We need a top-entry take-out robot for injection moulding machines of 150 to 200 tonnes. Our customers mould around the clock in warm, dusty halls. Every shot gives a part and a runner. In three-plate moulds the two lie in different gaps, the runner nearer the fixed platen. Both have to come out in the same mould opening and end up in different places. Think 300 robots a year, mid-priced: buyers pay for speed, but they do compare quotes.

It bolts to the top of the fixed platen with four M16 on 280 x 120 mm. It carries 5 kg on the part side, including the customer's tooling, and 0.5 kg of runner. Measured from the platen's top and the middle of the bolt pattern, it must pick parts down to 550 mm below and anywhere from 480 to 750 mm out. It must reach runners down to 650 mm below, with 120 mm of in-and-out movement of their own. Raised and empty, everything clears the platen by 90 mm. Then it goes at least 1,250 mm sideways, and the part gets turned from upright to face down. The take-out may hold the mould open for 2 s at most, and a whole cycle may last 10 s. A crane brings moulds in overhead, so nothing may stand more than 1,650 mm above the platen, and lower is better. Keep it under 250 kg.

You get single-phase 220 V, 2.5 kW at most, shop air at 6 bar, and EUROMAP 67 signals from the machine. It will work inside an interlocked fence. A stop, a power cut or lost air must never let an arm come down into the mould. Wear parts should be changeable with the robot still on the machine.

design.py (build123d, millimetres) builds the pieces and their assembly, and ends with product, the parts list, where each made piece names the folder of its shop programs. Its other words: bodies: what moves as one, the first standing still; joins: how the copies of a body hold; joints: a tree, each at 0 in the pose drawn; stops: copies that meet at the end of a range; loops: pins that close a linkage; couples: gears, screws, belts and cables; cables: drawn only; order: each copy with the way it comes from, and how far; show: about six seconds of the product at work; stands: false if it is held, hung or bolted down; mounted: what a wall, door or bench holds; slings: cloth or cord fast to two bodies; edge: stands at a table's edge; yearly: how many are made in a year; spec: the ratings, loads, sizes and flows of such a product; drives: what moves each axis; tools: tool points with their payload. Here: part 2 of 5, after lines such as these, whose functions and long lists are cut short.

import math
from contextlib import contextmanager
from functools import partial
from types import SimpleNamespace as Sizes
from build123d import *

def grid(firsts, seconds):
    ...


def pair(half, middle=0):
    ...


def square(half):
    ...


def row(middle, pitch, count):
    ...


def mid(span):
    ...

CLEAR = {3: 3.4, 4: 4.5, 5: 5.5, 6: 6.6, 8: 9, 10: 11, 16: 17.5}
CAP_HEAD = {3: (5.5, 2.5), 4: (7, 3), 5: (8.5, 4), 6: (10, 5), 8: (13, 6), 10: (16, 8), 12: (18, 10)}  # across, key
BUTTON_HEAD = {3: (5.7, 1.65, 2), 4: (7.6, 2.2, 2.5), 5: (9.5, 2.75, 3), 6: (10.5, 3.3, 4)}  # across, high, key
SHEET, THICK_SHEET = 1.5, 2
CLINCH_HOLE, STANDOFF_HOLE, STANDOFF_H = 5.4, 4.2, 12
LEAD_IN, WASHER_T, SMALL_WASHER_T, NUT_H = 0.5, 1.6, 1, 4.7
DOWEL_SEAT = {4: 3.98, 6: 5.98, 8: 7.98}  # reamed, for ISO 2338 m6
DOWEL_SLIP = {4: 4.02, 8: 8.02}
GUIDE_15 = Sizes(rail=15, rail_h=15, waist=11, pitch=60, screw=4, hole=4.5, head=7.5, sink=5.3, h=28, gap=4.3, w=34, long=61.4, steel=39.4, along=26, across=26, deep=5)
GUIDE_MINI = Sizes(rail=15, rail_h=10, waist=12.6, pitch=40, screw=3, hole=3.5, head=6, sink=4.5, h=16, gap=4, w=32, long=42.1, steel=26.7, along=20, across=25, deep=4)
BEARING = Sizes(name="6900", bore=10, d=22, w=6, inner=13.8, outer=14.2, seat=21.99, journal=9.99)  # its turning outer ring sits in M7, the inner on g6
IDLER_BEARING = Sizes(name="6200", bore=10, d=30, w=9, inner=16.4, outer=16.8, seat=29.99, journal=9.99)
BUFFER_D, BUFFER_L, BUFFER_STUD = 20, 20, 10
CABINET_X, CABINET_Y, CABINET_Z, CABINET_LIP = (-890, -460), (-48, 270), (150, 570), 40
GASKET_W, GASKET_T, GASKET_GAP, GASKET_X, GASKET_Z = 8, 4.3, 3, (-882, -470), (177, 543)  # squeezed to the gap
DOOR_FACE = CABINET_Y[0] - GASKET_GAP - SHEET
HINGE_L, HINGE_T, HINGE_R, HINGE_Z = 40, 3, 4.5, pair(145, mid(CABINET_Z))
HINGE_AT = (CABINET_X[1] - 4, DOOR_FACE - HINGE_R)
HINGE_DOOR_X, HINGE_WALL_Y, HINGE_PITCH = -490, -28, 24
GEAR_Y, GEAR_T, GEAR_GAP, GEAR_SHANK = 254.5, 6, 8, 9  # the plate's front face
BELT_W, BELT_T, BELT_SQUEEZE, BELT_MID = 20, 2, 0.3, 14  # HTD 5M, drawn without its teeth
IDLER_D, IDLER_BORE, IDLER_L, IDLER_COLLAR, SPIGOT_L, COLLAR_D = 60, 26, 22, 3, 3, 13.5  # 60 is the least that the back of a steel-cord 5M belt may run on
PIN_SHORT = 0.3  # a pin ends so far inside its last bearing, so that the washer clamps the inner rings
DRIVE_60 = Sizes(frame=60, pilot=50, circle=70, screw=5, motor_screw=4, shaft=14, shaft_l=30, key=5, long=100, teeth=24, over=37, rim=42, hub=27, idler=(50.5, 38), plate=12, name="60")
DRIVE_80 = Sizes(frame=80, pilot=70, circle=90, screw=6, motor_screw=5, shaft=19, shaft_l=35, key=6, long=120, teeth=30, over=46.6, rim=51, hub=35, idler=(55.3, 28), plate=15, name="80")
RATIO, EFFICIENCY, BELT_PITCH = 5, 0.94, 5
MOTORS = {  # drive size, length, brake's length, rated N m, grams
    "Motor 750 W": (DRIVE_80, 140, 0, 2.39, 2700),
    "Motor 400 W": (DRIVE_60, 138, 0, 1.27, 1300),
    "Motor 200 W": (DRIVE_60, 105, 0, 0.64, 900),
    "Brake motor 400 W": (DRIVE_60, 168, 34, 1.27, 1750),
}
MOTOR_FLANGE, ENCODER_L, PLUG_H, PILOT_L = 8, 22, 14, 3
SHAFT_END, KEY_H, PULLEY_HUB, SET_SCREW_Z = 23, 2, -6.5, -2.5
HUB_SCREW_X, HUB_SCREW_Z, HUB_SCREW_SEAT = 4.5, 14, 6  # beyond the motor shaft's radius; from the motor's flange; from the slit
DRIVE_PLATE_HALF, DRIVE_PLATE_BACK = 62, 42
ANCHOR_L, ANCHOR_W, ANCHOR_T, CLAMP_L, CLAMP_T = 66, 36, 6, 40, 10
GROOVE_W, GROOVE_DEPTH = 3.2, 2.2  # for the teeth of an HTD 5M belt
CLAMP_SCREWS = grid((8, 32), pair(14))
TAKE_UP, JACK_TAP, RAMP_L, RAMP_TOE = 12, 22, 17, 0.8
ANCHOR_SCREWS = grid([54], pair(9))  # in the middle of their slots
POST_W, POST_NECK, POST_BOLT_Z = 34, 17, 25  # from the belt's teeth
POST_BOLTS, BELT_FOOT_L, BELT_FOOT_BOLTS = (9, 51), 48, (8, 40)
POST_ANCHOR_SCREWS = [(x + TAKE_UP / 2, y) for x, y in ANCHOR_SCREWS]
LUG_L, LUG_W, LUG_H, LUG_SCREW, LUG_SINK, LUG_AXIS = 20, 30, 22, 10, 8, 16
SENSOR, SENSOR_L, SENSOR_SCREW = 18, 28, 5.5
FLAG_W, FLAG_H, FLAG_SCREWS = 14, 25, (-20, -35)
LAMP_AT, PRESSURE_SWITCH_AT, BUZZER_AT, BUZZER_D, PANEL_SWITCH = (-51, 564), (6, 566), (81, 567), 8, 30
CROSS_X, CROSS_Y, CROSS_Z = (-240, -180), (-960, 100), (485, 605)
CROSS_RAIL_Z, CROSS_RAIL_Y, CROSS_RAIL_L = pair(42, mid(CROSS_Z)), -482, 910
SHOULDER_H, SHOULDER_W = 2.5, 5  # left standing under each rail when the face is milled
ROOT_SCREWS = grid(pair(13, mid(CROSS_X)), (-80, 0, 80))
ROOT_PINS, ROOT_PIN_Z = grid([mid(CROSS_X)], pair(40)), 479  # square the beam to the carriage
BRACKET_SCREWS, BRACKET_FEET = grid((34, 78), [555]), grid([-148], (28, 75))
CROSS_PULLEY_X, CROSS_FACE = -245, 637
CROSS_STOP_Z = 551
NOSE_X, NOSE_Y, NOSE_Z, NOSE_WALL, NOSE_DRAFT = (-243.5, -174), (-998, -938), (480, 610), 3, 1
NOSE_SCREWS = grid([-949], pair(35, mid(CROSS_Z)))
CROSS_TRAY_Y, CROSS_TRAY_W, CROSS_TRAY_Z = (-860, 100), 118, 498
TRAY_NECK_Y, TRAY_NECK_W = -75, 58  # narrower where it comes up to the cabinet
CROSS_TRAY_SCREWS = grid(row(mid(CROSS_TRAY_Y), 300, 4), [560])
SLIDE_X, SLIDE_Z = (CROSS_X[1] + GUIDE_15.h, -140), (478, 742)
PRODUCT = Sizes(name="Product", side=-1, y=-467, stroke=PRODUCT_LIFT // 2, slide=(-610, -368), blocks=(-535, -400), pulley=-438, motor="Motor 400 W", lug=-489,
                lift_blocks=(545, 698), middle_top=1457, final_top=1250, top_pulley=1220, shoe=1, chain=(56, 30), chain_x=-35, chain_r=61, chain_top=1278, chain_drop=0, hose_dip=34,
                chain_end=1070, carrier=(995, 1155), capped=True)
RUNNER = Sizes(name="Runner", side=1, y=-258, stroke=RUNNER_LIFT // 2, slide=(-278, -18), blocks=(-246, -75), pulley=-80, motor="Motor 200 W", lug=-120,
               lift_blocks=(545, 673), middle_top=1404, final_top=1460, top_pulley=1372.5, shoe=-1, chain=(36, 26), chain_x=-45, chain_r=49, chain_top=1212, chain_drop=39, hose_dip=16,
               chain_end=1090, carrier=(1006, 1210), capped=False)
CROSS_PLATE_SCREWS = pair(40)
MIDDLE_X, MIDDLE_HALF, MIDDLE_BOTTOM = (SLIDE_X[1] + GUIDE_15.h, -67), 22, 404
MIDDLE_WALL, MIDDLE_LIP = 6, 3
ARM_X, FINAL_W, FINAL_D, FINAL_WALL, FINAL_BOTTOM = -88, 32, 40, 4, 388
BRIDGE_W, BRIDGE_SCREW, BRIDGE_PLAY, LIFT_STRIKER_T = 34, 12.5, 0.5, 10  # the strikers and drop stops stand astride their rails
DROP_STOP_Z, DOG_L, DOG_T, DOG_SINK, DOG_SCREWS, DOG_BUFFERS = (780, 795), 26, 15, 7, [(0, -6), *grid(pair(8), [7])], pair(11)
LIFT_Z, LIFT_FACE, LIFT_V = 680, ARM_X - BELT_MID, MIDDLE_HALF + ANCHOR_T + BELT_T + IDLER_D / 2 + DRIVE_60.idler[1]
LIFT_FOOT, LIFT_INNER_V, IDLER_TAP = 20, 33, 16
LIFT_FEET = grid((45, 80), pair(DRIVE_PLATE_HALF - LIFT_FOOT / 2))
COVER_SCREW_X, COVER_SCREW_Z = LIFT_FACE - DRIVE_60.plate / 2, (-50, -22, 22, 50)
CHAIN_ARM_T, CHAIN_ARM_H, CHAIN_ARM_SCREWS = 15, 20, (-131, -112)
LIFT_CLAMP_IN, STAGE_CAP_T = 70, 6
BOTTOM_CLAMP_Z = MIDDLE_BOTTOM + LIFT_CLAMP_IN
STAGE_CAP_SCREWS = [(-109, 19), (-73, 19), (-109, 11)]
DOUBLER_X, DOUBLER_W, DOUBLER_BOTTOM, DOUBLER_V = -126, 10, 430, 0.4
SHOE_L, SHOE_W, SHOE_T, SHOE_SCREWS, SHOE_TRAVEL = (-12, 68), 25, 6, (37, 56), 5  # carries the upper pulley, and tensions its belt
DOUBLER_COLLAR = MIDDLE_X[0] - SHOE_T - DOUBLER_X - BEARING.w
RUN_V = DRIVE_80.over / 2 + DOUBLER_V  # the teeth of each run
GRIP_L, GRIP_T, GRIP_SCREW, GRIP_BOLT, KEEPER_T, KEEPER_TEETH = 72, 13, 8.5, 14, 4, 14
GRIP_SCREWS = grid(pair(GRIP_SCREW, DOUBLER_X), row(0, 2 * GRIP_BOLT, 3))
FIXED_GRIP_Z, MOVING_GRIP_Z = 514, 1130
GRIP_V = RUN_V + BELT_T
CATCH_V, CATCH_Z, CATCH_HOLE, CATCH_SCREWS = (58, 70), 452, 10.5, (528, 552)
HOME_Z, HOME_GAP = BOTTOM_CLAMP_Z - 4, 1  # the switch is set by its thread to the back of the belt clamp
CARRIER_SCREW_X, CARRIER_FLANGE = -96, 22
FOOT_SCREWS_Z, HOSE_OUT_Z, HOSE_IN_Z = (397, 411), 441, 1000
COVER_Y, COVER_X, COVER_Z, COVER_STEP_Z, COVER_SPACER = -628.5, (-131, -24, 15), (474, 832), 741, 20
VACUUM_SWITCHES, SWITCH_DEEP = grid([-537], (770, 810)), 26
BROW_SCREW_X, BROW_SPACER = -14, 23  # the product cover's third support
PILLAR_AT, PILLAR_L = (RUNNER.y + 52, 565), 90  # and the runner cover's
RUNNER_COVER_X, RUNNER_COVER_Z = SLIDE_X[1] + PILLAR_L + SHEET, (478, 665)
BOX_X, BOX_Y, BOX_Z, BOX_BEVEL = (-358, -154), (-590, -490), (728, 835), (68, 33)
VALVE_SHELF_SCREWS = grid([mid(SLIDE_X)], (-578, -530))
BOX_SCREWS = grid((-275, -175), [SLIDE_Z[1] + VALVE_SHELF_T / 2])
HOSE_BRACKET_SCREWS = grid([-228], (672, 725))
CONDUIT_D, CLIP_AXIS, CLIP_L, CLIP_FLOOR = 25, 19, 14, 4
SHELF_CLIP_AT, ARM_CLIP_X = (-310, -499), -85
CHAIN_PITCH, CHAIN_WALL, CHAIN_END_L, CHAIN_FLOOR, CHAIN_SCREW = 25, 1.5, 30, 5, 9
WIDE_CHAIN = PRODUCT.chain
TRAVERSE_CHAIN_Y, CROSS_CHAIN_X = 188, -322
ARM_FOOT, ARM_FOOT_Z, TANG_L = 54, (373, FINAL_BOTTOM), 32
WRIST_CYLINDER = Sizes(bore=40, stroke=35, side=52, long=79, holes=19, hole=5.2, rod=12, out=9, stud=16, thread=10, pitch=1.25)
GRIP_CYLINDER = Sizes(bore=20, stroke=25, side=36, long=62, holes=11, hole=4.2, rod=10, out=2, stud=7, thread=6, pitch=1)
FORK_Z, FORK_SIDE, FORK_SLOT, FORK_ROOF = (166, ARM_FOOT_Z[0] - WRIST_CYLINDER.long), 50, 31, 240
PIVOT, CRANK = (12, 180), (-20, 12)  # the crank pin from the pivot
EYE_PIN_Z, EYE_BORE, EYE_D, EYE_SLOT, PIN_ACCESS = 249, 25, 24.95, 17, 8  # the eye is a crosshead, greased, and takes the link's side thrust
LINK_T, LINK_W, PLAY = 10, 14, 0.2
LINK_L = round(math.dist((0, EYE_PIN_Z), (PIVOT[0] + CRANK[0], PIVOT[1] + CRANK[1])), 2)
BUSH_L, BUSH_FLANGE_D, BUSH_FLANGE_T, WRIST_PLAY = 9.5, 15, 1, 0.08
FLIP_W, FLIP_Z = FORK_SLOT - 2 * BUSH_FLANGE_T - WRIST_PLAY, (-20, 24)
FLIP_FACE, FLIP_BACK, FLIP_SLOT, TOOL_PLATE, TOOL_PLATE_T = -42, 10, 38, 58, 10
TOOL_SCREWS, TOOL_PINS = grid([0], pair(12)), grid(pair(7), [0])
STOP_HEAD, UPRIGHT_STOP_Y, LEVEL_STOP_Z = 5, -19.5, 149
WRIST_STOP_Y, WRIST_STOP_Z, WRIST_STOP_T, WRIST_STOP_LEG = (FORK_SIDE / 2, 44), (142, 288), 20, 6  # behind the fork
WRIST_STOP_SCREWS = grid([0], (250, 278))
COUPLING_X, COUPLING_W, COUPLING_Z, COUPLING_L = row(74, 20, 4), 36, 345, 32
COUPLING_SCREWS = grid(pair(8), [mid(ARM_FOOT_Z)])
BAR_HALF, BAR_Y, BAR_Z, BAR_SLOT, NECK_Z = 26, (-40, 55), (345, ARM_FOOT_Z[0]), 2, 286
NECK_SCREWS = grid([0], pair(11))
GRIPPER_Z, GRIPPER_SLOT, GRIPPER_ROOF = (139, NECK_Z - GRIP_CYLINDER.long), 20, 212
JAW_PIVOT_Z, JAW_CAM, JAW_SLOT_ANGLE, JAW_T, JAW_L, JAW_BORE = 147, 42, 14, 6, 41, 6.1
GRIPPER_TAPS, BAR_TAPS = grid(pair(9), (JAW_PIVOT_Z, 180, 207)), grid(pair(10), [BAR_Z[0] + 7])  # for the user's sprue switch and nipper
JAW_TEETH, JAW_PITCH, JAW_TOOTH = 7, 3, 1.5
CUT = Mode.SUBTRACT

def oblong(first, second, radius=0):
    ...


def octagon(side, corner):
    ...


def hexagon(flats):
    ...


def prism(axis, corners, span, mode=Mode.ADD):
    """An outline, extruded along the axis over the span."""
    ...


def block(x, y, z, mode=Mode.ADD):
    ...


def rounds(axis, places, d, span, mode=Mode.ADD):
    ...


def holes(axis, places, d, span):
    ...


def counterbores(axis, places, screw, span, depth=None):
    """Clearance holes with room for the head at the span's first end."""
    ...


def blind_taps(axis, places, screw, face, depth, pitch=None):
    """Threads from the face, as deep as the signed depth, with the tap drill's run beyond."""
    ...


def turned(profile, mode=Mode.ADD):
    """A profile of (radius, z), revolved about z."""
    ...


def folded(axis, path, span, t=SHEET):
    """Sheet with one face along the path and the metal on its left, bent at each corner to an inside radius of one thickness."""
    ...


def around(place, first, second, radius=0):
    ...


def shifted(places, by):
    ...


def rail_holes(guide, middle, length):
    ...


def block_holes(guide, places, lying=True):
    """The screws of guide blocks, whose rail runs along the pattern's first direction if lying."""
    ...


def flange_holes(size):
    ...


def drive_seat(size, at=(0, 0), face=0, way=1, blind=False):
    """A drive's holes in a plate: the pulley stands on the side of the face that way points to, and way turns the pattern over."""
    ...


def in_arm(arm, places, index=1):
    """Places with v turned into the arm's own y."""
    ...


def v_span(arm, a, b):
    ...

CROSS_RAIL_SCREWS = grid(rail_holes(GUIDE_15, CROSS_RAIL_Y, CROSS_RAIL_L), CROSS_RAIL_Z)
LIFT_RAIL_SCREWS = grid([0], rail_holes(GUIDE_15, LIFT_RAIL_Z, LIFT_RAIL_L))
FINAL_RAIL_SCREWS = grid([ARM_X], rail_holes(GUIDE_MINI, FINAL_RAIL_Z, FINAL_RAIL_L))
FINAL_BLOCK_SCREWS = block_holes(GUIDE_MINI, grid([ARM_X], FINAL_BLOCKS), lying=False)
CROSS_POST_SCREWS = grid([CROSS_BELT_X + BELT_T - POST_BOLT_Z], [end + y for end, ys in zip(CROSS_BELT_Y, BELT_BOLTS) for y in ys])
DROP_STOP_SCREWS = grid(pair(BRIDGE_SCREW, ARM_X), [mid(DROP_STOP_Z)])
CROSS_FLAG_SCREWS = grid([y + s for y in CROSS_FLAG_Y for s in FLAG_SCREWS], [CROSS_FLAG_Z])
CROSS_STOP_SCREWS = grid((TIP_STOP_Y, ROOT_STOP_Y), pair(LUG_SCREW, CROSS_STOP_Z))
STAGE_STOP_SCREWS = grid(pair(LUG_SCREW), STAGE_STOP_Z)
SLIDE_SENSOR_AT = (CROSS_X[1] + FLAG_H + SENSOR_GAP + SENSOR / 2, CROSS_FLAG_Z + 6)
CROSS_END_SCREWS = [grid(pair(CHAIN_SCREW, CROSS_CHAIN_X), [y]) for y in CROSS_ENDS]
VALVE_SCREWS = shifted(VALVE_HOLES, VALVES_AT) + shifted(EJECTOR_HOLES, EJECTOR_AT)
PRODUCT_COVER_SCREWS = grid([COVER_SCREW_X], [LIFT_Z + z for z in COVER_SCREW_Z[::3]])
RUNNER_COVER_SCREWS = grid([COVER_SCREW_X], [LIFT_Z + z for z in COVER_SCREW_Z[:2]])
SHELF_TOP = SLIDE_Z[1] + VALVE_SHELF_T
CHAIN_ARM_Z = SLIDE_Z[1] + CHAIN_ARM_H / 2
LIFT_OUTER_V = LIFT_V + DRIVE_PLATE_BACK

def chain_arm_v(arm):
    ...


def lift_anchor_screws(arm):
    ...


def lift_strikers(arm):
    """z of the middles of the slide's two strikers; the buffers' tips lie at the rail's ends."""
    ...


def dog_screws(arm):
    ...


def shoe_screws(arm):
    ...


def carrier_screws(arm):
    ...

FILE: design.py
def cross_extrusion(face):
    """With its front at that x. It has two cells; the walls that take screws are the thick ones."""
    (back, front), (bottom, top) = CROSS_X, CROSS_Z
    with BuildPart() as extrusion:
        prism("Y", [(back, bottom, 2), (face, bottom), (face, top), (back, top, 2)], CROSS_Y)
        for cell in ((bottom + 10, 533), (537, top - 8)):
            prism("Y", oblong((back + 5, front - 8), cell, 3), CROSS_Y, CUT)
    return extrusion.part


def make_cross_beam():
    front, back = (CROSS_X[1] - 9, CROSS_X[1]), (CROSS_X[0], CROSS_X[0] + 6)
    with BuildPart() as beam:
        add(cross_extrusion(CROSS_X[1]))
        for edge in [z - GUIDE_15.rail / 2 for z in CROSS_RAIL_Z]:
            block((CROSS_X[1], CROSS_X[1] + SHOULDER_H), pair(CROSS_RAIL_L / 2, CROSS_RAIL_Y), (edge - SHOULDER_W, edge))
        holes("X", CROSS_RAIL_SCREWS + CROSS_STOP_SCREWS + CROSS_FLAG_SCREWS, 4, front)
        holes("X", BRACKET_SCREWS, 8, front)
        holes("X", CROSS_TRAY_SCREWS, 5, back)
        holes("X", NOSE_SCREWS, 4, back)
        holes("Z", CROSS_POST_SCREWS, 8, (CROSS_Z[1] - 9, CROSS_Z[1]))
        holes("Z", ROOT_SCREWS, 8, (CROSS_Z[0], CROSS_Z[0] + 11))
        holes("Z", ROOT_PINS, DOWEL_SLIP[8], (CROSS_Z[0], CROSS_Z[0] + 11))
    return beam.part


def nose_form(inset):
    """The crosswise cap's outside, or so far inside it its room."""
    (nose, rim), (bottom, top), (back, front) = NOSE_Y, NOSE_Z, NOSE_X
    side = [(rim, bottom + inset), (rim, top - inset), (nose + 8 + inset, top - 3 - inset, 14 - inset), (nose + inset, 565, 80 - inset), (nose + 20 + inset, bottom + 1 + inset, 12 - inset)]
    lean = (rim - nose) * math.tan(math.radians(NOSE_DRAFT))
    with BuildPart() as form:
        prism("X", side, NOSE_X)
        prism("Z", [(back + inset, rim), (back + inset + lean, nose), (front - inset - lean, nose), (front - inset, rim)], NOSE_Z, Mode.INTERSECT)
        fillet([e for e in form.edges() if e.center().Y < rim - 1 and abs(e.center().X - mid(NOSE_X)) > 20], 4 - inset)
    return form.part


def make_cross_cap():
    with BuildPart() as cap:
        add(nose_form(0))
        add(nose_form(NOSE_WALL), mode=CUT)
        holes("X", NOSE_SCREWS, CLEAR[4], (NOSE_X[0], CROSS_X[0]))
    return cap.part


def make_cross_tray():
    near, floor, relief = CROSS_X[0], CROSS_TRAY_Z, TRAY_NECK_Y + 2 * SHEET
    far, neck, inner_wall = near - CROSS_TRAY_W, near - TRAY_NECK_W, [(near, floor), (near, floor + 74)]
    with BuildPart() as tray:
        folded("Y", [(far, floor + 32), (far, floor), *inner_wall], (CROSS_TRAY_Y[0], TRAY_NECK_Y))
        folded("Y", [(neck + 2 * SHEET, floor), *inner_wall], (TRAY_NECK_Y, relief))
        folded("Y", [(neck, floor + 32), (neck, floor), *inner_wall], (relief, CROSS_TRAY_Y[1]))
        holes("X", CROSS_TRAY_SCREWS, CLEAR[5], (near - SHEET, near))
        holes("Z", CROSS_END_SCREWS[1], CLEAR[4], (CROSS_TRAY_Z, CROSS_TRAY_Z + SHEET))
    return tray.part


# ================================================================ pieces that the belt drives share
def make_idler():
    r, seat, land, w, c = IDLER_D / 2, IDLER_BEARING.seat / 2, IDLER_BORE / 2, IDLER_BEARING.w, LEAD_IN
    with BuildPart() as idler:
        turned([(seat + c, 0), (r - c, 0), (r, c), (r, IDLER_L - c), (r - c, IDLER_L), (seat + c, IDLER_L), (seat, IDLER_L - c), (seat, IDLER_L - w), (land, IDLER_L - w), (land, w), (seat, w), (seat, c)])
    return idler.part


def pin_profile(collar, journal, spigot):
    """A hollow pin that one M6 screw draws onto its collar."""
    bore, r, big, c = CLEAR[6] / 2, BEARING.journal / 2, COLLAR_D / 2, LEAD_IN
    foot = [(bore, -spigot), (r - c, -spigot), (r, c - spigot), (r, 0)] if spigot else [(bore, 0)]
    return [*foot, (big, 0), (big, collar), (r, collar), (r, collar + journal - c), (r - c, collar + journal), (bore, collar + journal)]


def make_idler_pin():
    with BuildPart() as pin:
        turned(pin_profile(IDLER_COLLAR, IDLER_L - PIN_SHORT, SPIGOT_L))
    return pin.part


def make_doubler_pin():
    with BuildPart() as pin:
        turned(pin_profile(DOUBLER_COLLAR, 2 * BEARING.w - PIN_SHORT, 0))
    return pin.part


def make_doubler_shoe():
    with BuildPart() as shoe:
        prism("Z", oblong(SHOE_L, pair(SHOE_W / 2), 4), (0, SHOE_T))
        holes("Z", [(0, 0)], 6, (0, SHOE_T))
        for x in SHOE_SCREWS:
            prism("Z", around((x, 0), CLEAR[6] + SHOE_TRAVEL, CLEAR[6], CLEAR[6] / 2), (0, SHOE_T), CUT)
    return shoe.part


def toothed_plate(length):
    """The belt comes in along x, its teeth on z = 0."""
    block((0, length), pair(ANCHOR_W / 2), (-ANCHOR_T, 0))
    for x in row(CLAMP_L / 2, BELT_PITCH, 7):
        prism("Z", around((x, 0), GROOVE_W, BELT_W + GROOVE_W, GROOVE_W / 2), (-GROOVE_DEPTH, 0), CUT)


def make_belt_anchor():
    with BuildPart() as anchor:
        toothed_plate(ANCHOR_L)
        holes("Z", CLAMP_SCREWS, 4, (-ANCHOR_T, 0))
        for place in ANCHOR_SCREWS:
            prism("Z", around(place, CLEAR[5] + TAKE_UP, CLEAR[5], CLEAR[5] / 2), (-ANCHOR_T, 0), CUT)
    return anchor.part


def make_tooth_plate():
    with BuildPart() as plate:
        toothed_plate(CLAMP_L)
        holes("Z", CLAMP_SCREWS, CLEAR[4], (-ANCHOR_T, 0))
    return plate.part


def make_belt_clamp():
    thick = (BELT_T, BELT_T + CLAMP_T)
    with BuildPart() as clamp:
        block((0, CLAMP_L), pair(ANCHOR_W / 2), thick)
        holes("Z", CLAMP_SCREWS, CLEAR[4], thick)
        blind_taps("X", [(0, mid(thick))], 5, CLAMP_L, -JACK_TAP)
    return clamp.part


def make_catch_clamp():
    """At a lift belt's lower end: its ramp pushes the catch's rod back as the arm comes up, and the rod drops into its hole."""
    thick = (BELT_T, BELT_T + CLAMP_T)
    with BuildPart() as clamp:
        prism("Y", [(-RAMP_L, thick[0]), (CLAMP_L, thick[0]), (CLAMP_L, thick[1]), (0, thick[1]), (-RAMP_L, thick[0] + RAMP_TOE)], pair(ANCHOR_W / 2))
        holes("Z", CLAMP_SCREWS, CLEAR[4], thick)
        holes("Z", [(BOTTOM_CLAMP_Z - CATCH_Z, 0)], CATCH_HOLE, thick)
        blind_taps("X", [(0, mid(thick))], 5, CLAMP_L, -10)  # for the jack screw
    return clamp.part


def make_belt_foot():
    """A level belt's fixed end lies between it and the tooth plate."""
    with BuildPart() as foot:
        block((0, BELT_FOOT_L), pair(ANCHOR_W / 2), (BELT_T, POST_W))
        blind_taps("Z", CLAMP_SCREWS, 4, BELT_T, 13.5)
        holes("Y", grid(BELT_FOOT_BOLTS, [POST_BOLT_Z]), CLEAR[8], pair(ANCHOR_W / 2))
    return foot.part


def make_belt_post():
    """At a level belt's other end: the jack screw draws clamp and anchor toward its end wall."""
    wall = CLAMP_L + TAKE_UP
    with BuildPart() as post:
        prism("Y", [(0, POST_NECK), (wall, POST_NECK, 4), (wall, 0), (ANCHOR_L, 0), (ANCHOR_L, POST_W), (0, POST_W)], pair(ANCHOR_W / 2))
        blind_taps("Z", POST_ANCHOR_SCREWS, 5, 0, 11.5)
        holes("Y", grid(POST_BOLTS, [POST_BOLT_Z]), CLEAR[8], pair(ANCHOR_W / 2))
        holes("X", [(0, BELT_T + CLAMP_T / 2)], CLEAR[5], (wall, ANCHOR_L))
    return post.part


def make_stop_lug():
    with BuildPart() as lug:
        block(pair(LUG_L / 2), pair(LUG_W / 2), (0, LUG_H))
        counterbores("Z", grid([0], pair(LUG_SCREW)), 4, (LUG_H, 0), LUG_SINK)
        holes("X", [(0, LUG_AXIS)], 6, pair(LUG_L / 2))
    return lug.part


def make_flag():
    with BuildPart() as flag:
        folded("Y", [(FLAG_SCREWS[1] - 7, 0), (-8, 0), (-8, FLAG_H - SHEET), (8, FLAG_H - SHEET)], pair(FLAG_W / 2))
        holes("Z", grid(FLAG_SCREWS, [0]), CLEAR[4], (0, SHEET))
    return flag.part


def make_cross_drive_plate():
    """About the pulley's axis; the belt runs along x, on the side of +y."""
    size, edge = DRIVE_60, SLIDE_X[0] - CROSS_PULLEY_X
    with BuildPart() as plate:
        prism("Z", [(-DRIVE_PLATE_HALF, edge), (-DRIVE_PLATE_HALF, 25, 20), (-42, -38, 8), (42, -38, 8), (DRIVE_PLATE_HALF, 25, 20), (DRIVE_PLATE_HALF, edge)], (-size.plate, 0))
        drive_seat(size)
        blind_taps("Y", grid(CROSS_PLATE_SCREWS, [-size.plate / 2]), 6, edge, -16)
    return plate.part


def make_lift_drive_plate():
    """About the pulley's axis, on two feet; either end may be the upper one."""
    size, sole = DRIVE_60, SLIDE_X[1] - LIFT_FACE
    wide = (-DRIVE_PLATE_BACK, LIFT_V - LIFT_INNER_V)
    with BuildPart() as plate:
        block(pair(DRIVE_PLATE_HALF), wide, (sole, 0))
        block(pair(DRIVE_PLATE_HALF - LIFT_FOOT), wide, (sole, -size.plate), CUT)
        drive_seat(size, blind=True)
        blind_taps("Z", [(u, LIFT_V - v) for v, u in LIFT_FEET], 6, sole, 14)
        blind_taps("Y", grid(COVER_SCREW_Z, [-size.plate / 2]), 4, wide[0], 10)
        for arm in (PRODUCT, RUNNER):
            blind_taps("X", grid([LIFT_V - mid(chain_arm_v(arm))], [x - LIFT_FACE for x in CHAIN_ARM_SCREWS]), 5, arm.side * DRIVE_PLATE_HALF, -arm.side * 11)
    return plate.part


# ================================================================ slides; y from the arm's guide rail
def slide_plate(arm):
    back, front = SLIDE_X
    ends = [y - arm.y for y in arm.slide]
    with BuildPart() as plate:
        prism("X", oblong(ends, SLIDE_Z, 3), SLIDE_X)
        prism("X", around((arm.side * LIFT_V, LIFT_Z), DRIVE_60.frame + 6, DRIVE_60.frame + 6, 6), SLIDE_X, CUT)
        counterbores("X", shifted(block_holes(GUIDE_15, grid(arm.blocks, CROSS_RAIL_Z)), (-arm.y, 0)), 4, (front, back))
        counterbores("X", block_holes(GUIDE_15, grid([0], arm.lift_blocks)) + grid(pair(BRIDGE_SCREW), lift_strikers(arm)), 4, (back, front))
        counterbores("X", [(arm.pulley - arm.y + y, CROSS_FACE + DRIVE_60.plate / 2) for y in CROSS_PLATE_SCREWS], 6, (front, back))
        counterbores("X", in_arm(arm, shifted(LIFT_FEET, (0, LIFT_Z)), 0), 6, (back, front))
        counterbores("X", in_arm(arm, grid([mid(CATCH_V)], CATCH_SCREWS), 0), 5, (back, front))
        holes("X", in_arm(arm, grid([GRIP_V + GRIP_T / 2], pair(GRIP_BOLT, FIXED_GRIP_Z)), 0), 4, SLIDE_X)
        holes("X", grid([arm.lug - arm.y], pair(LUG_SCREW, CROSS_STOP_Z)), 4, SLIDE_X)
        blind_taps("Y", shifted(grid([0], pair(SENSOR_SCREW)), SLIDE_SENSOR_AT), 3, ends[arm.side > 0], -arm.side * 9)
        if arm is PRODUCT:
            blind_taps("Z", shifted(VALVE_SHELF_SCREWS, (0, -arm.y)), 6, SLIDE_Z[1], -14)
            blind_taps("Y", [(mid(SLIDE_X), LIFT_Z)], 4, ends[1], -12)  # for the buffer between the slides; the runner's belt grip passes beside it
        else:
            holes("X", shifted(HOSE_BRACKET_SCREWS, (-arm.y, 0)), 5, SLIDE_X)
            holes("X", shifted([PILLAR_AT], (-arm.y, 0)), 4, SLIDE_X)
    return plate.part


def make_product_slide():
    return slide_plate(PRODUCT)


def make_runner_slide():
    return slide_plate(RUNNER)


def bridge(guide, high, thick):
    """Stands on y = 0 beside the guide's blocks, and reaches so high, astride their rail."""
    prism("Z", oblong(pair(BRIDGE_W / 2), (0, high)), pair(thick / 2))
    block(pair(guide.rail / 2 + BRIDGE_PLAY), (guide.h - guide.rail_h - 1, high), pair(thick / 2), CUT)


def make_lift_striker():
    """Takes a lift buffer's blow into the slide."""
    with BuildPart() as striker:
        bridge(GUIDE_15, GUIDE_15.h - 1, LIFT_STRIKER_T)
        blind_taps("Y", grid(pair(BRIDGE_SCREW), [0]), 4, 0, 10)
    return striker.part


def belt_grip(length):
    """Presses one run of the doubling belt onto its keeper; y is v, z from the grip's middle."""
    thick = (GRIP_V, GRIP_V + GRIP_T)
    with BuildPart() as grip:
        block(length, thick, pair(GRIP_L / 2))
        holes("Y", GRIP_SCREWS, CLEAR[4], thick)
        counterbores("X", grid([mid(thick)], pair(GRIP_BOLT)), 4, length)
    return grip.part


def make_fixed_grip():
    return belt_grip((MIDDLE_X[0] - 1, SLIDE_X[1]))


def make_moving_grip():
    return belt_grip((DOUBLER_X - 12.5, ARM_X - FINAL_W / 2))


def make_keeper():
    thick = (RUN_V - KEEPER_T, RUN_V)
    with BuildPart() as keeper:
        block(pair(12.5, DOUBLER_X), thick, pair(GRIP_L / 2))
        for z in row(0, BELT_PITCH, KEEPER_TEETH):
            prism("Y", around((DOUBLER_X, z), DOUBLER_W + 1, GROOVE_W, GROOVE_W / 2), (RUN_V - GROOVE_DEPTH, RUN_V), CUT)
        holes("Y", GRIP_SCREWS, 4, thick)
    return keeper.part


def make_catch_bracket():
    sole, nose, top, thick = SLIDE_X[1], ARM_X + 15, CATCH_SCREWS[1] + 10, pair((CATCH_V[1] - CATCH_V[0]) / 2)
    with BuildPart() as bracket:
        prism("Y", [(sole, top), (sole, 478), (ARM_X - 14, CATCH_Z - 14, 8), (nose, CATCH_Z - 14, 6), (nose, HOME_Z + 7, 3), (ARM_X - 10, HOME_Z + 7, 6), (sole + 22, 500, 10), (sole + 22, top, 3)], thick)
        holes("Y", [(ARM_X, CATCH_Z)], 16, thick)  # M16 x 1.5, for the cylinder's nose
        holes("Y", [(ARM_X, HOME_Z)], 8, thick)  # M8 x 1, for the home switch
        blind_taps("X", grid([0], CATCH_SCREWS), 5, sole, 12)
    return bracket.part


def chain_arm(arm):
    """Holds the fixed end of the arm's chain, so low that the chain reaches at full stroke."""
    thick, root, (near, far), low = pair(CHAIN_ARM_T / 2), SLIDE_X[1], pair(arm.chain[0] / 2, arm.chain_x), -arm.chain_drop
    underside = [(near - 5, 0, 4), (near - 5, low, 3), (far, low, 3)] if low else [(far, 0)]
    with BuildPart() as bar:
        prism("Y", [(root, CHAIN_ARM_H), (root, 0), *underside, (far, CHAIN_ARM_H)], thick)
        holes("Z", grid(CHAIN_ARM_SCREWS, [0]), CLEAR[5], (0, CHAIN_ARM_H))
        holes("Y", grid(pair(CHAIN_SCREW, arm.chain_x), [low + CHAIN_ARM_H / 2]), CLEAR[4], thick)
        holes("Y", [(BROW_SCREW_X if arm is PRODUCT else ARM_CLIP_X, CHAIN_ARM_H / 2)], 4, thick)
    return bar.part


def make_product_chain_arm():
    return chain_arm(PRODUCT)


def make_runner_chain_arm():
    return chain_arm(RUNNER)


def make_product_cover():
    (left, waist, brow), (bottom, top), face = COVER_X, COVER_Z, COVER_Y
    wall, inner, step, bend = (face, face + SHEET), face + 118, COVER_STEP_Z, 2 * SHEET
    with BuildPart() as cover:
        prism("Y", [(left + 36, bottom), (waist - bend, bottom), (waist - bend, step), (brow - bend, step), (brow - bend, top - bend), (left, top - bend), (left, 547)], wall)
        folded("Z", [(waist - 10, face), (waist, face), (waist, inner)], (bottom, step - 6))
        folded("Z", [(brow - 10, face), (brow, face), (brow, inner)], (step, top - bend))
        folded("X", [(inner, top), (face, top), (face, top - 10)], (left, PRODUCT.chain_x - PRODUCT.chain[0] / 2 - 5))
        for place in VACUUM_SWITCHES:
            prism("X", around(place, PANEL_SWITCH - 3, PANEL_SWITCH - 3), (brow - SHEET, brow), CUT)
        prism("Y", around((-12, 792), 26, 5, 2.5), wall, CUT)  # for a cable tie
        holes("Y", [*PRODUCT_COVER_SCREWS, (BROW_SCREW_X, CHAIN_ARM_Z)], CLEAR[4], wall)
    return cover.part


def make_runner_cover():
    face, (bottom, top) = RUNNER_COVER_X, RUNNER_COVER_Z
    side, inner, knee = RUNNER.y + LIFT_OUTER_V + SHEET, RUNNER.y + 18, 550
    with BuildPart() as cover:
        folded("Z", [(face, side - 10), (face, side), (SLIDE_X[1], side)], (knee, top + 5))
        prism("X", [(inner, bottom), (side - 30, bottom), (side - 2 * SHEET, knee - 4), (side - 2 * SHEET, top + 5), (inner + 32, top + 5), (inner, top + 36)], (face - SHEET, face))
        holes("Y", RUNNER_COVER_SCREWS, CLEAR[4], (side - SHEET, side))
        holes("X", [PILLAR_AT], CLEAR[4], (face - SHEET, face))
    return cover.part


def make_valve_shelf():
    thick, wide = (SLIDE_Z[1], SHELF_TOP), (BOX_Y[0] + SHEET, BOX_Y[1] - SHEET)
    with BuildPart() as shelf:
        block((BOX_X[0] + 2, SLIDE_X[1]), wide, thick)
        holes("Z", VALVE_SHELF_SCREWS, CLEAR[6], thick)
        holes("Z", CROSS_END_SCREWS[0], CLEAR[4], thick)
        holes("Z", [*VALVE_SCREWS, SHELF_CLIP_AT], 4, thick)
        blind_taps("Y", BOX_SCREWS, 4, wide[0], 8)
        blind_taps("Y", BOX_SCREWS, 4, wide[1], -8)
    return shelf.part


def box_line():
    (left, right), (bottom, top) = BOX_X, BOX_Z
    return [(right, top), (left + BOX_BEVEL[0], top), (left, top - BOX_BEVEL[1]), (left, bottom)]


def make_valve_box():
    with BuildPart() as box:
        folded("Y", box_line(), (BOX_Y[0] + SHEET, BOX_Y[1] - SHEET))
    return box.part


def make_valve_box_cheek():
    first, *corners, last = box_line()
    opening = pair(WIDE_CHAIN[0] / 2 + 3, CROSS_CHAIN_X)
    with BuildPart() as cheek:
        prism("Y", [first, *[(*c, 2 * SHEET) for c in corners], last, (first[0], last[1])], (0, SHEET))
        prism("Y", oblong(opening, (SHELF_TOP - 1, SHELF_TOP + 39), 2), (0, SHEET), CUT)
        holes("Y", BOX_SCREWS, CLEAR[4], (0, SHEET))
    return cheek.part


def make_hose_bracket():
    back, face = SLIDE_X[0], -270
    with BuildPart() as bracket:
        folded("Z", [(back - 10, face), (back, face), (back, -216)], (650, 737), THICK_SHEET)
        prism("Y", [(back - 10, 650), (back - 10, 737), (back - 82, 737, 5), (back - 66, 650, 5)], (face, face + THICK_SHEET))
        holes("X", HOSE_BRACKET_SCREWS, CLEAR[5], (back - THICK_SHEET, back))
        holes("Y", grid((back - 30, back - 58), [720]), 6, (face, face + THICK_SHEET))  # for ties
    return bracket.part


# ================================================================ arms; y from the arm's guide rail
def middle_section(arm):
    (back, front), half = MIDDLE_X, MIDDLE_HALF
    return in_arm(arm, [(back, -half, 1), (back + MIDDLE_WALL, -half, 1), (back + MIDDLE_WALL, half - MIDDLE_WALL, 1), (front - MIDDLE_LIP, half - MIDDLE_WALL, 1),
                        (front - MIDDLE_LIP, -half, 1), (front, -half, 1), (front, half, 2), (back, half, 2)])


def middle_stage(arm):
    flange, web = (MIDDLE_X[0], MIDDLE_X[0] + MIDDLE_WALL), v_span(arm, MIDDLE_HALF, MIDDLE_HALF - MIDDLE_WALL)
    with BuildPart() as stage:
        prism("Z", middle_section(arm), (MIDDLE_BOTTOM, arm.middle_top))
        holes("X", LIFT_RAIL_SCREWS + STAGE_STOP_SCREWS, 4, flange)
        holes("X", [(arm.side * DOUBLER_V, DOUBLER_BOTTOM), *shoe_screws(arm)], 6, flange)
        holes("X", [(arm.side * DOUBLER_V, arm.top_pulley)], 6 + SHOE_TRAVEL, flange)  # clears the tip of the upper pin's screw
        counterbores("Y", FINAL_BLOCK_SCREWS, 3, web, 3)
        holes("Y", lift_anchor_screws(arm), 5, web)
        holes("Y", DROP_STOP_SCREWS, CLEAR[5], web)
        blind_taps("Z", in_arm(arm, STAGE_CAP_SCREWS), 3, MIDDLE_BOTTOM, 9)
        if arm.capped:
            blind_taps("Z", in_arm(arm, STAGE_CAP_SCREWS), 3, arm.middle_top, -9)
    return stage.part


def make_product_middle_stage():
    return middle_stage(PRODUCT)


def make_runner_middle_stage():
    return middle_stage(RUNNER)


def final_stage(arm):
    wide, deep = pair(FINAL_W / 2, ARM_X), sorted(v_span(arm, 0, -FINAL_D))
    inner_wall, outer_wall = v_span(arm, 0, -FINAL_WALL), v_span(arm, -FINAL_D, FINAL_WALL - FINAL_D)
    length = (FINAL_BOTTOM, arm.final_top)
    with BuildPart() as stage:
        prism("Z", oblong(wide, deep, 2), length)
        prism("Z", around((ARM_X, mid(deep)), FINAL_W - 2 * FINAL_WALL, FINAL_D - 2 * FINAL_WALL), length, CUT)
        holes("Y", FINAL_RAIL_SCREWS, 3, inner_wall)
        holes("Y", dog_screws(arm), 4, inner_wall)
        holes("Y", carrier_screws(arm), 4, outer_wall)
        holes("Y", grid([ARM_X], FOOT_SCREWS_Z), CLEAR[5], outer_wall)
        holes("X", in_arm(arm, grid([-GRIP_V - GRIP_T / 2], pair(GRIP_BOLT, MOVING_GRIP_Z)), 0), 4, (wide[0], wide[0] + FINAL_WALL))
        prism("Y", around((ARM_X, HOSE_OUT_Z), 20, 36, 10), outer_wall, CUT)
        prism("X", around((arm.side * -29.5, HOSE_IN_Z), 11, 50, 5.5), (wide[1] - FINAL_WALL, wide[1]), CUT)
    return stage.part


def make_product_final_stage():
    return final_stage(PRODUCT)


def make_runner_final_stage():
    return final_stage(RUNNER)


def make_drop_stop():
    """Inside the middle stage: it ends the final stage's way, and keeps that on its blocks should the doubling belt part."""
    high = GUIDE_MINI.h - 1
    with BuildPart() as stop:
        bridge(GUIDE_MINI, high, DROP_STOP_Z[1] - DROP_STOP_Z[0])
        holes("Y", grid(pair(BRIDGE_SCREW), [0]), 5, (0, high))
    return stop.part


def make_drop_dog():
    """On the final stage, above its rail; y is v, and its two buffers hang from it."""
    with BuildPart() as dog:
        block(pair(BRIDGE_W / 2), (0, DOG_T), pair(DOG_L / 2))
        counterbores("Y", DOG_SCREWS, 4, (DOG_T, 0), DOG_SINK)
        blind_taps("Z", grid(DOG_BUFFERS, [DOG_T / 2]), 4, -DOG_L / 2, BUFFER_STUD + 1.5)
    return dog.part


def make_stage_cap():
    """Closes either end of a middle stage; y is v."""
    (back, front), thick, tip = MIDDLE_X, pair(STAGE_CAP_T / 2), -MIDDLE_HALF
    gap = pair(FINAL_W / 2 + 1, ARM_X)
    with BuildPart() as cap:
        prism("Z", [(back - 3, tip, 2), (gap[0], tip), (gap[0], 13, 4), (gap[1], 13, 4), (gap[1], tip), (front + 3, tip, 2), (front + 3, 43, 4), (back - 3, 43, 4)], thick)
        holes("Z", STAGE_CAP_SCREWS, CLEAR[3], thick)
        holes("Z", [(ARM_X, MIDDLE_HALF + ANCHOR_T + BELT_T + CLAMP_T / 2)], CLEAR[5], thick)
    return cap.part


def chain_carrier(arm):
    """Takes the moving end of the arm's chain; its flange points toward the traverse beam."""
    face, edge = arm.side * -FINAL_D, arm.chain_x + arm.chain[0] / 2 + 5
    web = min(face, face - arm.side * THICK_SHEET)
    with BuildPart() as carrier:
        folded("Z", [(ARM_X - FINAL_W / 2, web), (edge, web), (edge, web + CARRIER_FLANGE)], arm.carrier, THICK_SHEET)
        holes("Y", carrier_screws(arm) + grid(pair(CHAIN_SCREW, arm.chain_x), [arm.chain_end]), CLEAR[4], (web, web + THICK_SHEET))
        for z in (1100, 1120) if arm is RUNNER else ():  # for cable ties
            prism("Y", around((-62, z + 14), 34, 4, 2), (web, web + THICK_SHEET), CUT)
    return carrier.part


def make_product_chain_carrier():
    return chain_carrier(PRODUCT)


def make_runner_chain_carrier():
    return chain_carrier(RUNNER)


# ================================================================ wrist and gripper, about the final stage's middle
def make_arm_foot():
    """Its tang stands inside the final stage, against the wall at +y."""
    wall, top = FINAL_D / 2 - FINAL_WALL, ARM_FOOT_Z[1]
    with BuildPart() as foot:
        block(pair(ARM_FOOT / 2), pair(ARM_FOOT / 2), ARM_FOOT_Z)
        block(pair(10.5), (wall - 12, wall), (top, top + TANG_L))
        counterbores("Z", square(WRIST_CYLINDER.holes), 5, ARM_FOOT_Z[::-1])
        holes("Y", grid([0], FOOT_SCREWS_Z), 5, (wall - 12, wall))
        blind_taps("X", COUPLING_SCREWS, 4, ARM_FOOT / 2, -8)
    return foot.part

def make_wrist_fork():
    half, (bottom, top) = FORK_SIDE / 2, FORK_Z
    with BuildPart() as fork:
        block(pair(half), pair(half), FORK_Z)
        prism("Y", oblong(pair(FORK_SLOT / 2), (bottom - 20, FORK_ROOF), 9), pair(half), CUT)
        holes("Z", [(0, 0)], EYE_BORE, (bottom, top))
        holes("X", [PIVOT], DOWEL_SEAT[8], pair(half))
        holes("X", [(0, EYE_PIN_Z)], PIN_ACCESS, pair(half))  # the eye's pin goes in here
        blind_taps("Z", square(WRIST_CYLINDER.holes), 5, top, -13)
        blind_taps("Z", [(0, UPRIGHT_STOP_Y)], 5, FORK_ROOF, 13)
        holes("Y", WRIST_STOP_SCREWS, 5, (0, half))
    return fork.part


def make_wrist_stop():
    """A finger down the fork's back; its tip holds the bolt that the flip block meets when the tool is level."""
    (face, back), (bottom, top) = WRIST_STOP_Y, WRIST_STOP_Z
    leg = back - WRIST_STOP_LEG
    with BuildPart() as stop:
        prism("X", [(leg, bottom, 1), (back, bottom, 1), (back, top, 3), (face, top), (face, FORK_ROOF, 20), (leg, LEVEL_STOP_Z + 10, 10)], pair(WRIST_STOP_T / 2))
        holes("Y", WRIST_STOP_SCREWS, CLEAR[5], WRIST_STOP_Y)
        holes("Y", [(0, LEVEL_STOP_Z)], 5, (leg, back))
    return stop.part


def make_rod_eye():
    r, bottom, top = EYE_D / 2, EYE_PIN_Z - 8, FORK_Z[1] - WRIST_CYLINDER.out
    with BuildPart() as eye:
        turned([(0, bottom), (r - LEAD_IN, bottom), (r, bottom + LEAD_IN), (r, top), (0, top)])
        block(pair(LINK_T / 2 + PLAY), pair(r), (bottom, bottom + EYE_SLOT), CUT)
        holes("X", [(0, EYE_PIN_Z)], DOWEL_SEAT[6], pair(r))
        blind_taps("Z", [(0, 0)], WRIST_CYLINDER.thread, top, -WRIST_CYLINDER.stud - 2.5, WRIST_CYLINDER.pitch)
    return eye.part


def make_wrist_link():
    with BuildPart() as link:
        with BuildSketch():
            with Locations((LINK_L / 2, 0)):
                SlotCenterToCenter(LINK_L, LINK_W)
            with Locations((0, 0), (LINK_L, 0)):
                Circle(4, mode=CUT)
        extrude(amount=LINK_T / 2, both=True)
    return link.part


def make_flip_block():
    """About the wrist's pivot."""
    wide, (bottom, top) = pair(FLIP_W / 2), FLIP_Z
    with BuildPart() as flip:
        prism("X", [(FLIP_FACE, bottom), (-22, bottom, 8), (FLIP_BACK, -9, 9), (FLIP_BACK, 6, 8), (-10, top, 8), (FLIP_FACE, top)], wide)
        block(pair(LINK_T / 2 + PLAY), (FLIP_BACK - FLIP_SLOT, FLIP_BACK), pair(30), CUT)
        holes("X", [(0, 0)], 10, wide)
        holes("X", [CRANK], DOWEL_SEAT[6], wide)
        blind_taps("Y", TOOL_SCREWS, 5, FLIP_FACE, 9)
        holes("Y", TOOL_PINS, DOWEL_SEAT[4], (FLIP_FACE, FLIP_FACE + 9))
    return flip.part


def make_tool_plate():
    thick = (FLIP_FACE - TOOL_PLATE_T, FLIP_FACE)
    with BuildPart() as plate:
        prism("Y", around((0, 0), TOOL_PLATE, TOOL_PLATE, 3), thick)
        counterbores("Y", TOOL_SCREWS, 5, thick)
        holes("Y", TOOL_PINS, DOWEL_SLIP[4], thick)
        holes("Y", grid(pair(21), pair(14)), 6, thick)  # for the tool
        holes("Y", grid(pair(13), [0]), 5, thick)
    return plate.part


def make_coupling_bracket():
    face, top, wall = ARM_FOOT / 2, ARM_FOOT_Z[1] - 1, 5
    length = pair(COUPLING_W / 2)
    with BuildPart() as bracket:
        block((face, face + wall), length, (COUPLING_Z, top))
        block((face, COUPLING_X[-1] + 13), length, (COUPLING_Z, COUPLING_Z + wall))
        holes("X", COUPLING_SCREWS, CLEAR[4], (face, face + wall))
        holes("Z", grid(COUPLING_X, [0]), 10, (COUPLING_Z, COUPLING_Z + wall))  # M10 x 1
    return bracket.part


def make_gripper_bar():
    with BuildPart() as bar:
        block(pair(BAR_HALF), BAR_Y, BAR_Z)
        holes("Z", square(WRIST_CYLINDER.holes), 5, BAR_Z)
        counterbores("Z", NECK_SCREWS, 5, BAR_Z[::-1], 8)
        blind_taps("Y", BAR_TAPS, 6, BAR_Y[0], 10)
        for z in row(mid(BAR_Z), 8, 3):  # slots for switches
            block((BAR_HALF - BAR_SLOT, BAR_HALF), BAR_Y, pair(2, z), CUT)
    return bar.part


def make_gripper_neck():
    half, span = GRIP_CYLINDER.side / 2, (BAR_Z[0], NECK_Z)
    with BuildPart() as neck:
        block(pair(half), pair(half), span)
        counterbores("Z", square(GRIP_CYLINDER.holes), 4, span, 39)
        blind_taps("Z", NECK_SCREWS, 5, span[0], -12)
    return neck.part


def make_gripper_body():
    half, (bottom, top) = GRIP_CYLINDER.side / 2, GRIPPER_Z
    with BuildPart() as body:
        block(pair(half), pair(half), GRIPPER_Z)
        prism("X", oblong(pair(GRIPPER_SLOT / 2), (bottom - 20, GRIPPER_ROOF), 6), pair(half), CUT)
        holes("Z", [(0, 0)], 24, (bottom, top))
        holes("Y", [(0, JAW_PIVOT_Z)], DOWEL_SEAT[6], pair(half))
        holes("Y", [(0, JAW_PIVOT_Z + JAW_CAM)], 8, pair(half))  # the yoke's pin goes in here
        holes("Y", GRIPPER_TAPS, 3, (-half, 0))
        blind_taps("Z", square(GRIP_CYLINDER.holes), 4, top, -9)
    return body.part


def make_jaw_yoke():
    top, pin = GRIPPER_Z[1] - GRIP_CYLINDER.out, JAW_PIVOT_Z + JAW_CAM
    wide, roof = pair(GRIPPER_SLOT / 2 - 0.5), top - GRIP_CYLINDER.stud
    with BuildPart() as yoke:
        block(pair(6.5), wide, (pin - 7, top))
        block(pair(6.5), pair(JAW_T + PLAY), (pin - 7, roof), CUT)
        holes("Z", [(0, 0)], GRIP_CYLINDER.thread, (roof, top))
        holes("Y", [(0, pin)], DOWEL_SEAT[6], wide)
    return yoke.part


def jaw_slot(along, aside=0.0, *radius):
    """A place beside the slot in a jaw's tail, from where the yoke's pin stands with the jaws shut."""
    a = math.radians(JAW_SLOT_ANGLE)
    return (aside * math.cos(a) - along * math.sin(a), JAW_CAM - along * math.cos(a) - aside * math.sin(a), *radius)


def make_jaw():
    """About its pivot. Two of them cross like tongs, each thinned to half where they do."""
    step, slot = -12, 3.05
    with BuildPart() as jaw:
        prism("Y", [(0, -JAW_L), (0, -9, 4), (8, -6, 5), (8, 8, 6), (1, 16, 6), jaw_slot(-8, 7, 6.5), jaw_slot(-8, -7, 6.5), jaw_slot(33, -7.5, 6), (-9, step, 8), (-15, -JAW_L, 2)], pair(JAW_T))
        block(pair(30), (-0.1, JAW_T), (step, 60), CUT)
        prism("Y", [jaw_slot(-4, slot, slot), jaw_slot(-4, -slot, slot), jaw_slot(31, -slot, slot), jaw_slot(31, slot, slot)], pair(JAW_T), CUT)
        holes("Y", [(0, 0)], JAW_BORE, pair(JAW_T))
        for z in row(-29.5, JAW_PITCH, JAW_TEETH):  # sharp teeth
            prism("Y", [(0, z - JAW_PITCH / 2), (0, z + JAW_PITCH / 2), (-JAW_TOOTH, z, 0.5)], pair(JAW_T), CUT)
    return jaw.part


# ================================================================ standard parts
AXIS = [(0, 0)]


def shank(d, length):
    tip = min(0.12 * d, 0.6)
    return [(0, -length), (d / 2 - tip, -length), (d / 2, tip - length), (d / 2, 0)]


def make_cap_screw(d, length):
    head, key = CAP_HEAD[d]
    with BuildPart() as screw:
        turned([*shank(d, length), (head / 2, 0), (head / 2, 0.9 * d), (head / 2 - 0.1 * d, d), (0, d)])
        prism("Z", hexagon(key), (0.45 * d, d), CUT)
    return screw.part


def make_button_screw(d, length):
    head, high, key = BUTTON_HEAD[d]
    with BuildPart() as screw:
        turned([*shank(d, length), (head / 2, 0), (head / 2, 0.15 * high), (0.42 * head, 0.55 * high), (0.22 * head + 0.2, high), (0, high)])
        prism("Z", hexagon(key), (0.35 * high, high), CUT)
    return screw.part


def make_set_screw(d, length):
    with BuildPart() as screw:
        turned([*shank(d, length), (0, 0)])
        prism("Z", hexagon(d / 2), (-0.4 * length, 0), CUT)
    return screw.part


def make_ring(bore, outside, high):
    """Washers, spacers, bushes, standoffs and the rings of ball bearings."""
    with BuildPart() as ring:
        rounds("Z", AXIS, outside, (0, high))
        holes("Z", AXIS, bore, (0, high))
    return ring.part


def make_dowel(d, length):
    with BuildPart() as dowel:
        rounds("Z", AXIS, d, (0, length))
        chamfer(dowel.edges().filter_by(GeomType.CIRCLE), d / 10)
    return dowel.part


def make_clinch_nut():
    with BuildPart() as nut:
        turned([(2, -0.9), (CLINCH_HOLE / 2, -0.9), (CLINCH_HOLE / 2, 0), (3.95, 0), (3.95, 2), (2, 2)])
    return nut.part


def make_nut():
    with BuildPart() as nut:
        prism("Z", hexagon(8), (0, NUT_H))
        turned([(2.5, 0), (4, 0), (4.7, 0.55), (4.7, NUT_H - 0.55), (4, NUT_H), (2.5, NUT_H)], Mode.INTERSECT)
    return nut.part


def make_stud(d, length):
    with BuildPart() as stud:
        rounds("Z", AXIS, d, (0, length))
    return stud.part


def make_pillar():
    with BuildPart() as pillar:
        prism("Z", hexagon(8), (0, PILLAR_L))
        rounds("Z", AXIS, 4, (-8, 0))
        holes("Z", AXIS, 4, (PILLAR_L - 10, PILLAR_L))
    return pillar.part


def make_buffer(d, length, stud):
    with BuildPart() as buffer:
        turned([*shank(stud, BUFFER_STUD), (d / 2, 0), (d / 2, length, 2), (0, length)])
    return buffer.part


def make_stop_bolt(length):
    with BuildPart() as bolt:
        turned([*shank(5, length), (4, 0), (4, STOP_HEAD, 1), (0, STOP_HEAD)])
        prism("Z", hexagon(8), (0, STOP_HEAD / 2))
    return bolt.part


def make_pivot_bush():
    """Its flange lies on z = 0."""
    with BuildPart() as bush:
        rounds("Z", AXIS, 10, (BUSH_FLANGE_T - BUSH_L, 0))
        rounds("Z", AXIS, BUSH_FLANGE_D, (0, BUSH_FLANGE_T))
        holes("Z", AXIS, 8.03, (-BUSH_L, BUSH_FLANGE_T))
    return bush.part


def make_gear_spacer():
    with BuildPart() as spacer:
        rounds("Z", AXIS, 14, (0, GEAR_GAP))
        rounds("Z", AXIS, GEAR_SHANK + 0.04, (0.5 - GEAR_T, 0))
        holes("Z", AXIS, 6, (-GEAR_T, GEAR_GAP))
    return spacer.part


def make_conduit_clip():
    """The conduit lies along x."""
    with BuildPart() as clip:
        block(pair(CLIP_L / 2), pair(CONDUIT_D / 2), (0, CLIP_AXIS))
        rounds("X", [(0, CLIP_AXIS)], CONDUIT_D + 5, pair(CLIP_L / 2))
        holes("X", [(0, CLIP_AXIS)], CONDUIT_D, pair(CLIP_L / 2))
        block(pair(CLIP_L / 2), pair(0.4 * CONDUIT_D), (CLIP_AXIS, CLIP_AXIS + CONDUIT_D), CUT)
        counterbores("Z", AXIS, 4, (CLIP_AXIS, 0), CLIP_AXIS - CLIP_FLOOR)
    return clip.part


def make_wall_leaf():
    """About the hinge's pin, which it carries."""
    wall, middle, long = CABINET_X[1] - HINGE_AT[0], pair(HINGE_L / 4), pair(HINGE_L / 2)
    leaf, screw = (wall, wall + HINGE_T), HINGE_WALL_Y - HINGE_AT[1]
    with BuildPart() as hinge:
        block(leaf, (HINGE_R + 1, screw + 10), long)
        block(leaf, (-HINGE_T / 2, HINGE_R + 1), middle)
        block((0, wall), pair(HINGE_T / 2), middle)
        rounds("Z", AXIS, 2 * HINGE_R, middle)
        rounds("Z", AXIS, HINGE_R, long)
        holes("X", grid([screw], pair(HINGE_PITCH / 2)), CLEAR[5], leaf)
    return hinge.part


def make_door_leaf():
    leaf, screw = (HINGE_R - HINGE_T, HINGE_R), HINGE_DOOR_X - HINGE_AT[0]
    with BuildPart() as hinge:
        block((screw - 10, 0), leaf, pair(HINGE_L / 2))
        rounds("Z", AXIS, 2 * HINGE_R, pair(HINGE_L / 2))
        block(pair(HINGE_R + 0.5), pair(HINGE_R), pair(HINGE_L / 4 + 0.1), CUT)
        holes("Z", AXIS, HINGE_R + 0.1, pair(HINGE_L / 2))
        holes("Y", grid([screw], pair(HINGE_PITCH / 2)), CLEAR[4], leaf)
    return hinge.part


def make_gasket():
    thick = (DOOR_FACE + SHEET, DOOR_FACE + SHEET + GASKET_T)
    inside = [(low + GASKET_W, high - GASKET_W) for low, high in (GASKET_X, GASKET_Z)]
    with BuildPart() as gasket:
        prism("Y", oblong(GASKET_X, GASKET_Z), thick)
        prism("Y", oblong(*inside), thick, CUT)
    return gasket.part


# ================================================================ bought guides, drives and belts
def rail_section(guide, play=0.0):
    w, n, h = guide.rail / 2 + play, guide.waist / 2 + play, guide.rail_h
    half = [(w, -play), (w, 0.45 * h), (n, 0.58 * h), (n, 0.68 * h), (w, 0.8 * h), (w, 0.95 * h + play), (w - 0.05 * h, h + play)]
    return half + [(-y, z) for y, z in half[::-1]]


def make_rail(guide, length):
    places = grid(rail_holes(guide, 0, length), [0])
    with BuildPart() as rail:
        prism("X", rail_section(guide), pair(length / 2))
        holes("Z", places, guide.hole, (0, guide.rail_h))
        holes("Z", places, guide.head, (guide.rail_h - guide.sink, guide.rail_h))
    return rail.part


def make_guide_block(guide):
    with BuildPart() as carriage:
        prism("X", oblong(pair(guide.w / 2), (guide.gap, guide.h), 0.5), pair(guide.steel / 2))
        block(pair(guide.long / 2), pair(guide.w / 2 - 0.5), (guide.gap, guide.h - 1))
        prism("X", rail_section(guide, 0.15), pair(guide.long / 2), CUT)
        holes("Z", block_holes(guide, AXIS), guide.screw, (guide.h - guide.deep, guide.h))
    return carriage.part


def drive_levels(size):
    """z of the reducer's face, of the end of its output shaft and of the motor's flange; the pulley's plate ends at 0."""
    return -size.plate, -size.plate - size.long + 54, -size.plate - size.long


def hub_screw_at(size):
    return -size.shaft / 2 - HUB_SCREW_X, drive_levels(size)[2] + HUB_SCREW_Z


def make_reducer(size):
    face, middle, back = drive_levels(size)
    with BuildPart() as case:
        prism("Z", octagon(size.frame, 4), (face - 14, face))
        rounds("Z", AXIS, size.frame - 1, (back, face))
        prism("Z", octagon(size.frame, 4), (back, back + 36))
        rounds("Z", AXIS, size.pilot - 0.03, (face, face + PILOT_L))
        holes("Z", AXIS, size.shaft + 0.1, (middle, face + PILOT_L))
        holes("Z", AXIS, size.shaft + 26, (back, middle - 12))
        holes("Z", AXIS, size.shaft + 0.1, (middle - 12, middle))
        holes("Z", AXIS, size.pilot, (back, back + PILOT_L + 0.5))
        holes("Z", flange_holes(size), size.screw, (face - 12, face))
        holes("Z", flange_holes(size), size.motor_screw, (back, back + 12))
        holes("Y", [hub_screw_at(size)], 9, (0, size.frame / 2))
    return case.part


def make_reducer_output(size):
    with BuildPart() as shaft:
        rounds("Z", AXIS, size.shaft, (drive_levels(size)[1], SHAFT_END))
        block(pair(size.key / 2), (0, size.shaft / 2 + KEY_H), (PULLEY_HUB, SHAFT_END - 2))
    return shaft.part


def make_reducer_input(size):
    _, middle, back = drive_levels(size)
    r, at = size.shaft / 2 + 11, [hub_screw_at(size)]
    with BuildPart() as hub:
        rounds("Z", AXIS, size.shaft, (back + 5, middle - 0.5))
        rounds("Z", AXIS, 2 * r, (back + 5, middle - 13))
        holes("Z", AXIS, size.shaft, (back, back + size.shaft_l + 1))
        block((-r, 0), pair(0.75), (back, back + 24), CUT)
        holes("Y", at, 4, (-r, 0))
        counterbores("Y", at, 4, (r, 0), r - HUB_SCREW_SEAT)
    return hub.part


def motor_plug_z(name):
    size, length = MOTORS[name][:2]
    return drive_levels(size)[2] - length + ENCODER_L + 12


def make_motor(name):
    size, length, brake = MOTORS[name][:3]
    flange, side, plug = drive_levels(size)[2], size.frame, motor_plug_z(name)
    end = flange - length
    with BuildPart() as motor:
        prism("Z", octagon(side, 4), (flange - MOTOR_FLANGE, flange))
        prism("Z", octagon(side, 0.29 * side), (end + ENCODER_L + brake, flange))
        prism("Z", octagon(side - 1, 0.29 * side), (end + ENCODER_L, flange))
        prism("Z", octagon(side - 4, 0.27 * side), (end, end + ENCODER_L))
        rounds("Z", AXIS, size.pilot - 0.03, (flange, flange + PILOT_L))
        prism("Y", around((0, plug), 20, 22, 3), (0, side / 2 + PLUG_H))  # keyed plug for power, brake and encoder
        holes("Z", AXIS, size.shaft + 0.1, (flange - 20, flange + PILOT_L))
        holes("Z", AXIS, side / 2 + 1, (flange - 65.1, flange - 19.9))
        holes("Z", flange_holes(size), CLEAR[size.motor_screw], (flange - MOTOR_FLANGE, flange))
    return motor.part


def make_motor_shaft(size):
    flange = drive_levels(size)[2]
    with BuildPart() as shaft:
        rounds("Z", AXIS, size.shaft, (flange - 20, flange + size.shaft_l))
        rounds("Z", AXIS, size.frame / 2, (flange - 65, flange - 20))
    return shaft.part


def pulley_teeth(size, span):
    r = size.over / 2 - 0.55
    rounds("Z", AXIS, size.over, span)
    holes("Z", [(r * math.sin(a), r * math.cos(a)) for a in [(k + 0.5) * 2 * math.pi / size.teeth for k in range(size.teeth)]], 3.2, span)


def make_pulley(size):
    teeth = pair(BELT_W / 2 + PLAY, BELT_MID)
    with BuildPart() as pulley:
        pulley_teeth(size, teeth)
        rounds("Z", AXIS, size.rim, (teeth[0] - 1.5, teeth[0]))
        rounds("Z", AXIS, size.rim, (teeth[1], teeth[1] + 1.5))
        rounds("Z", AXIS, size.hub, (PULLEY_HUB, teeth[0]))
        holes("Z", AXIS, size.shaft, (PULLEY_HUB, teeth[1] + 1.5))
        block(pair(size.key / 2), (0, size.shaft / 2 + KEY_H + 0.3), (PULLEY_HUB, teeth[1] + 1.5), CUT)
        holes("Y", [(0, SET_SCREW_Z)], 4, (0, size.hub / 2))
    return pulley.part


def make_doubler_pulley():
    teeth = pair(DOUBLER_W / 2 + 0.2, BEARING.w)
    with BuildPart() as pulley:
        pulley_teeth(DRIVE_80, teeth)
        rounds("Z", AXIS, DRIVE_80.rim, (0, teeth[0]))
        rounds("Z", AXIS, DRIVE_80.rim, (teeth[1], 2 * BEARING.w))
        holes("Z", AXIS, BEARING.seat, (0, 2 * BEARING.w))
    return pulley.part
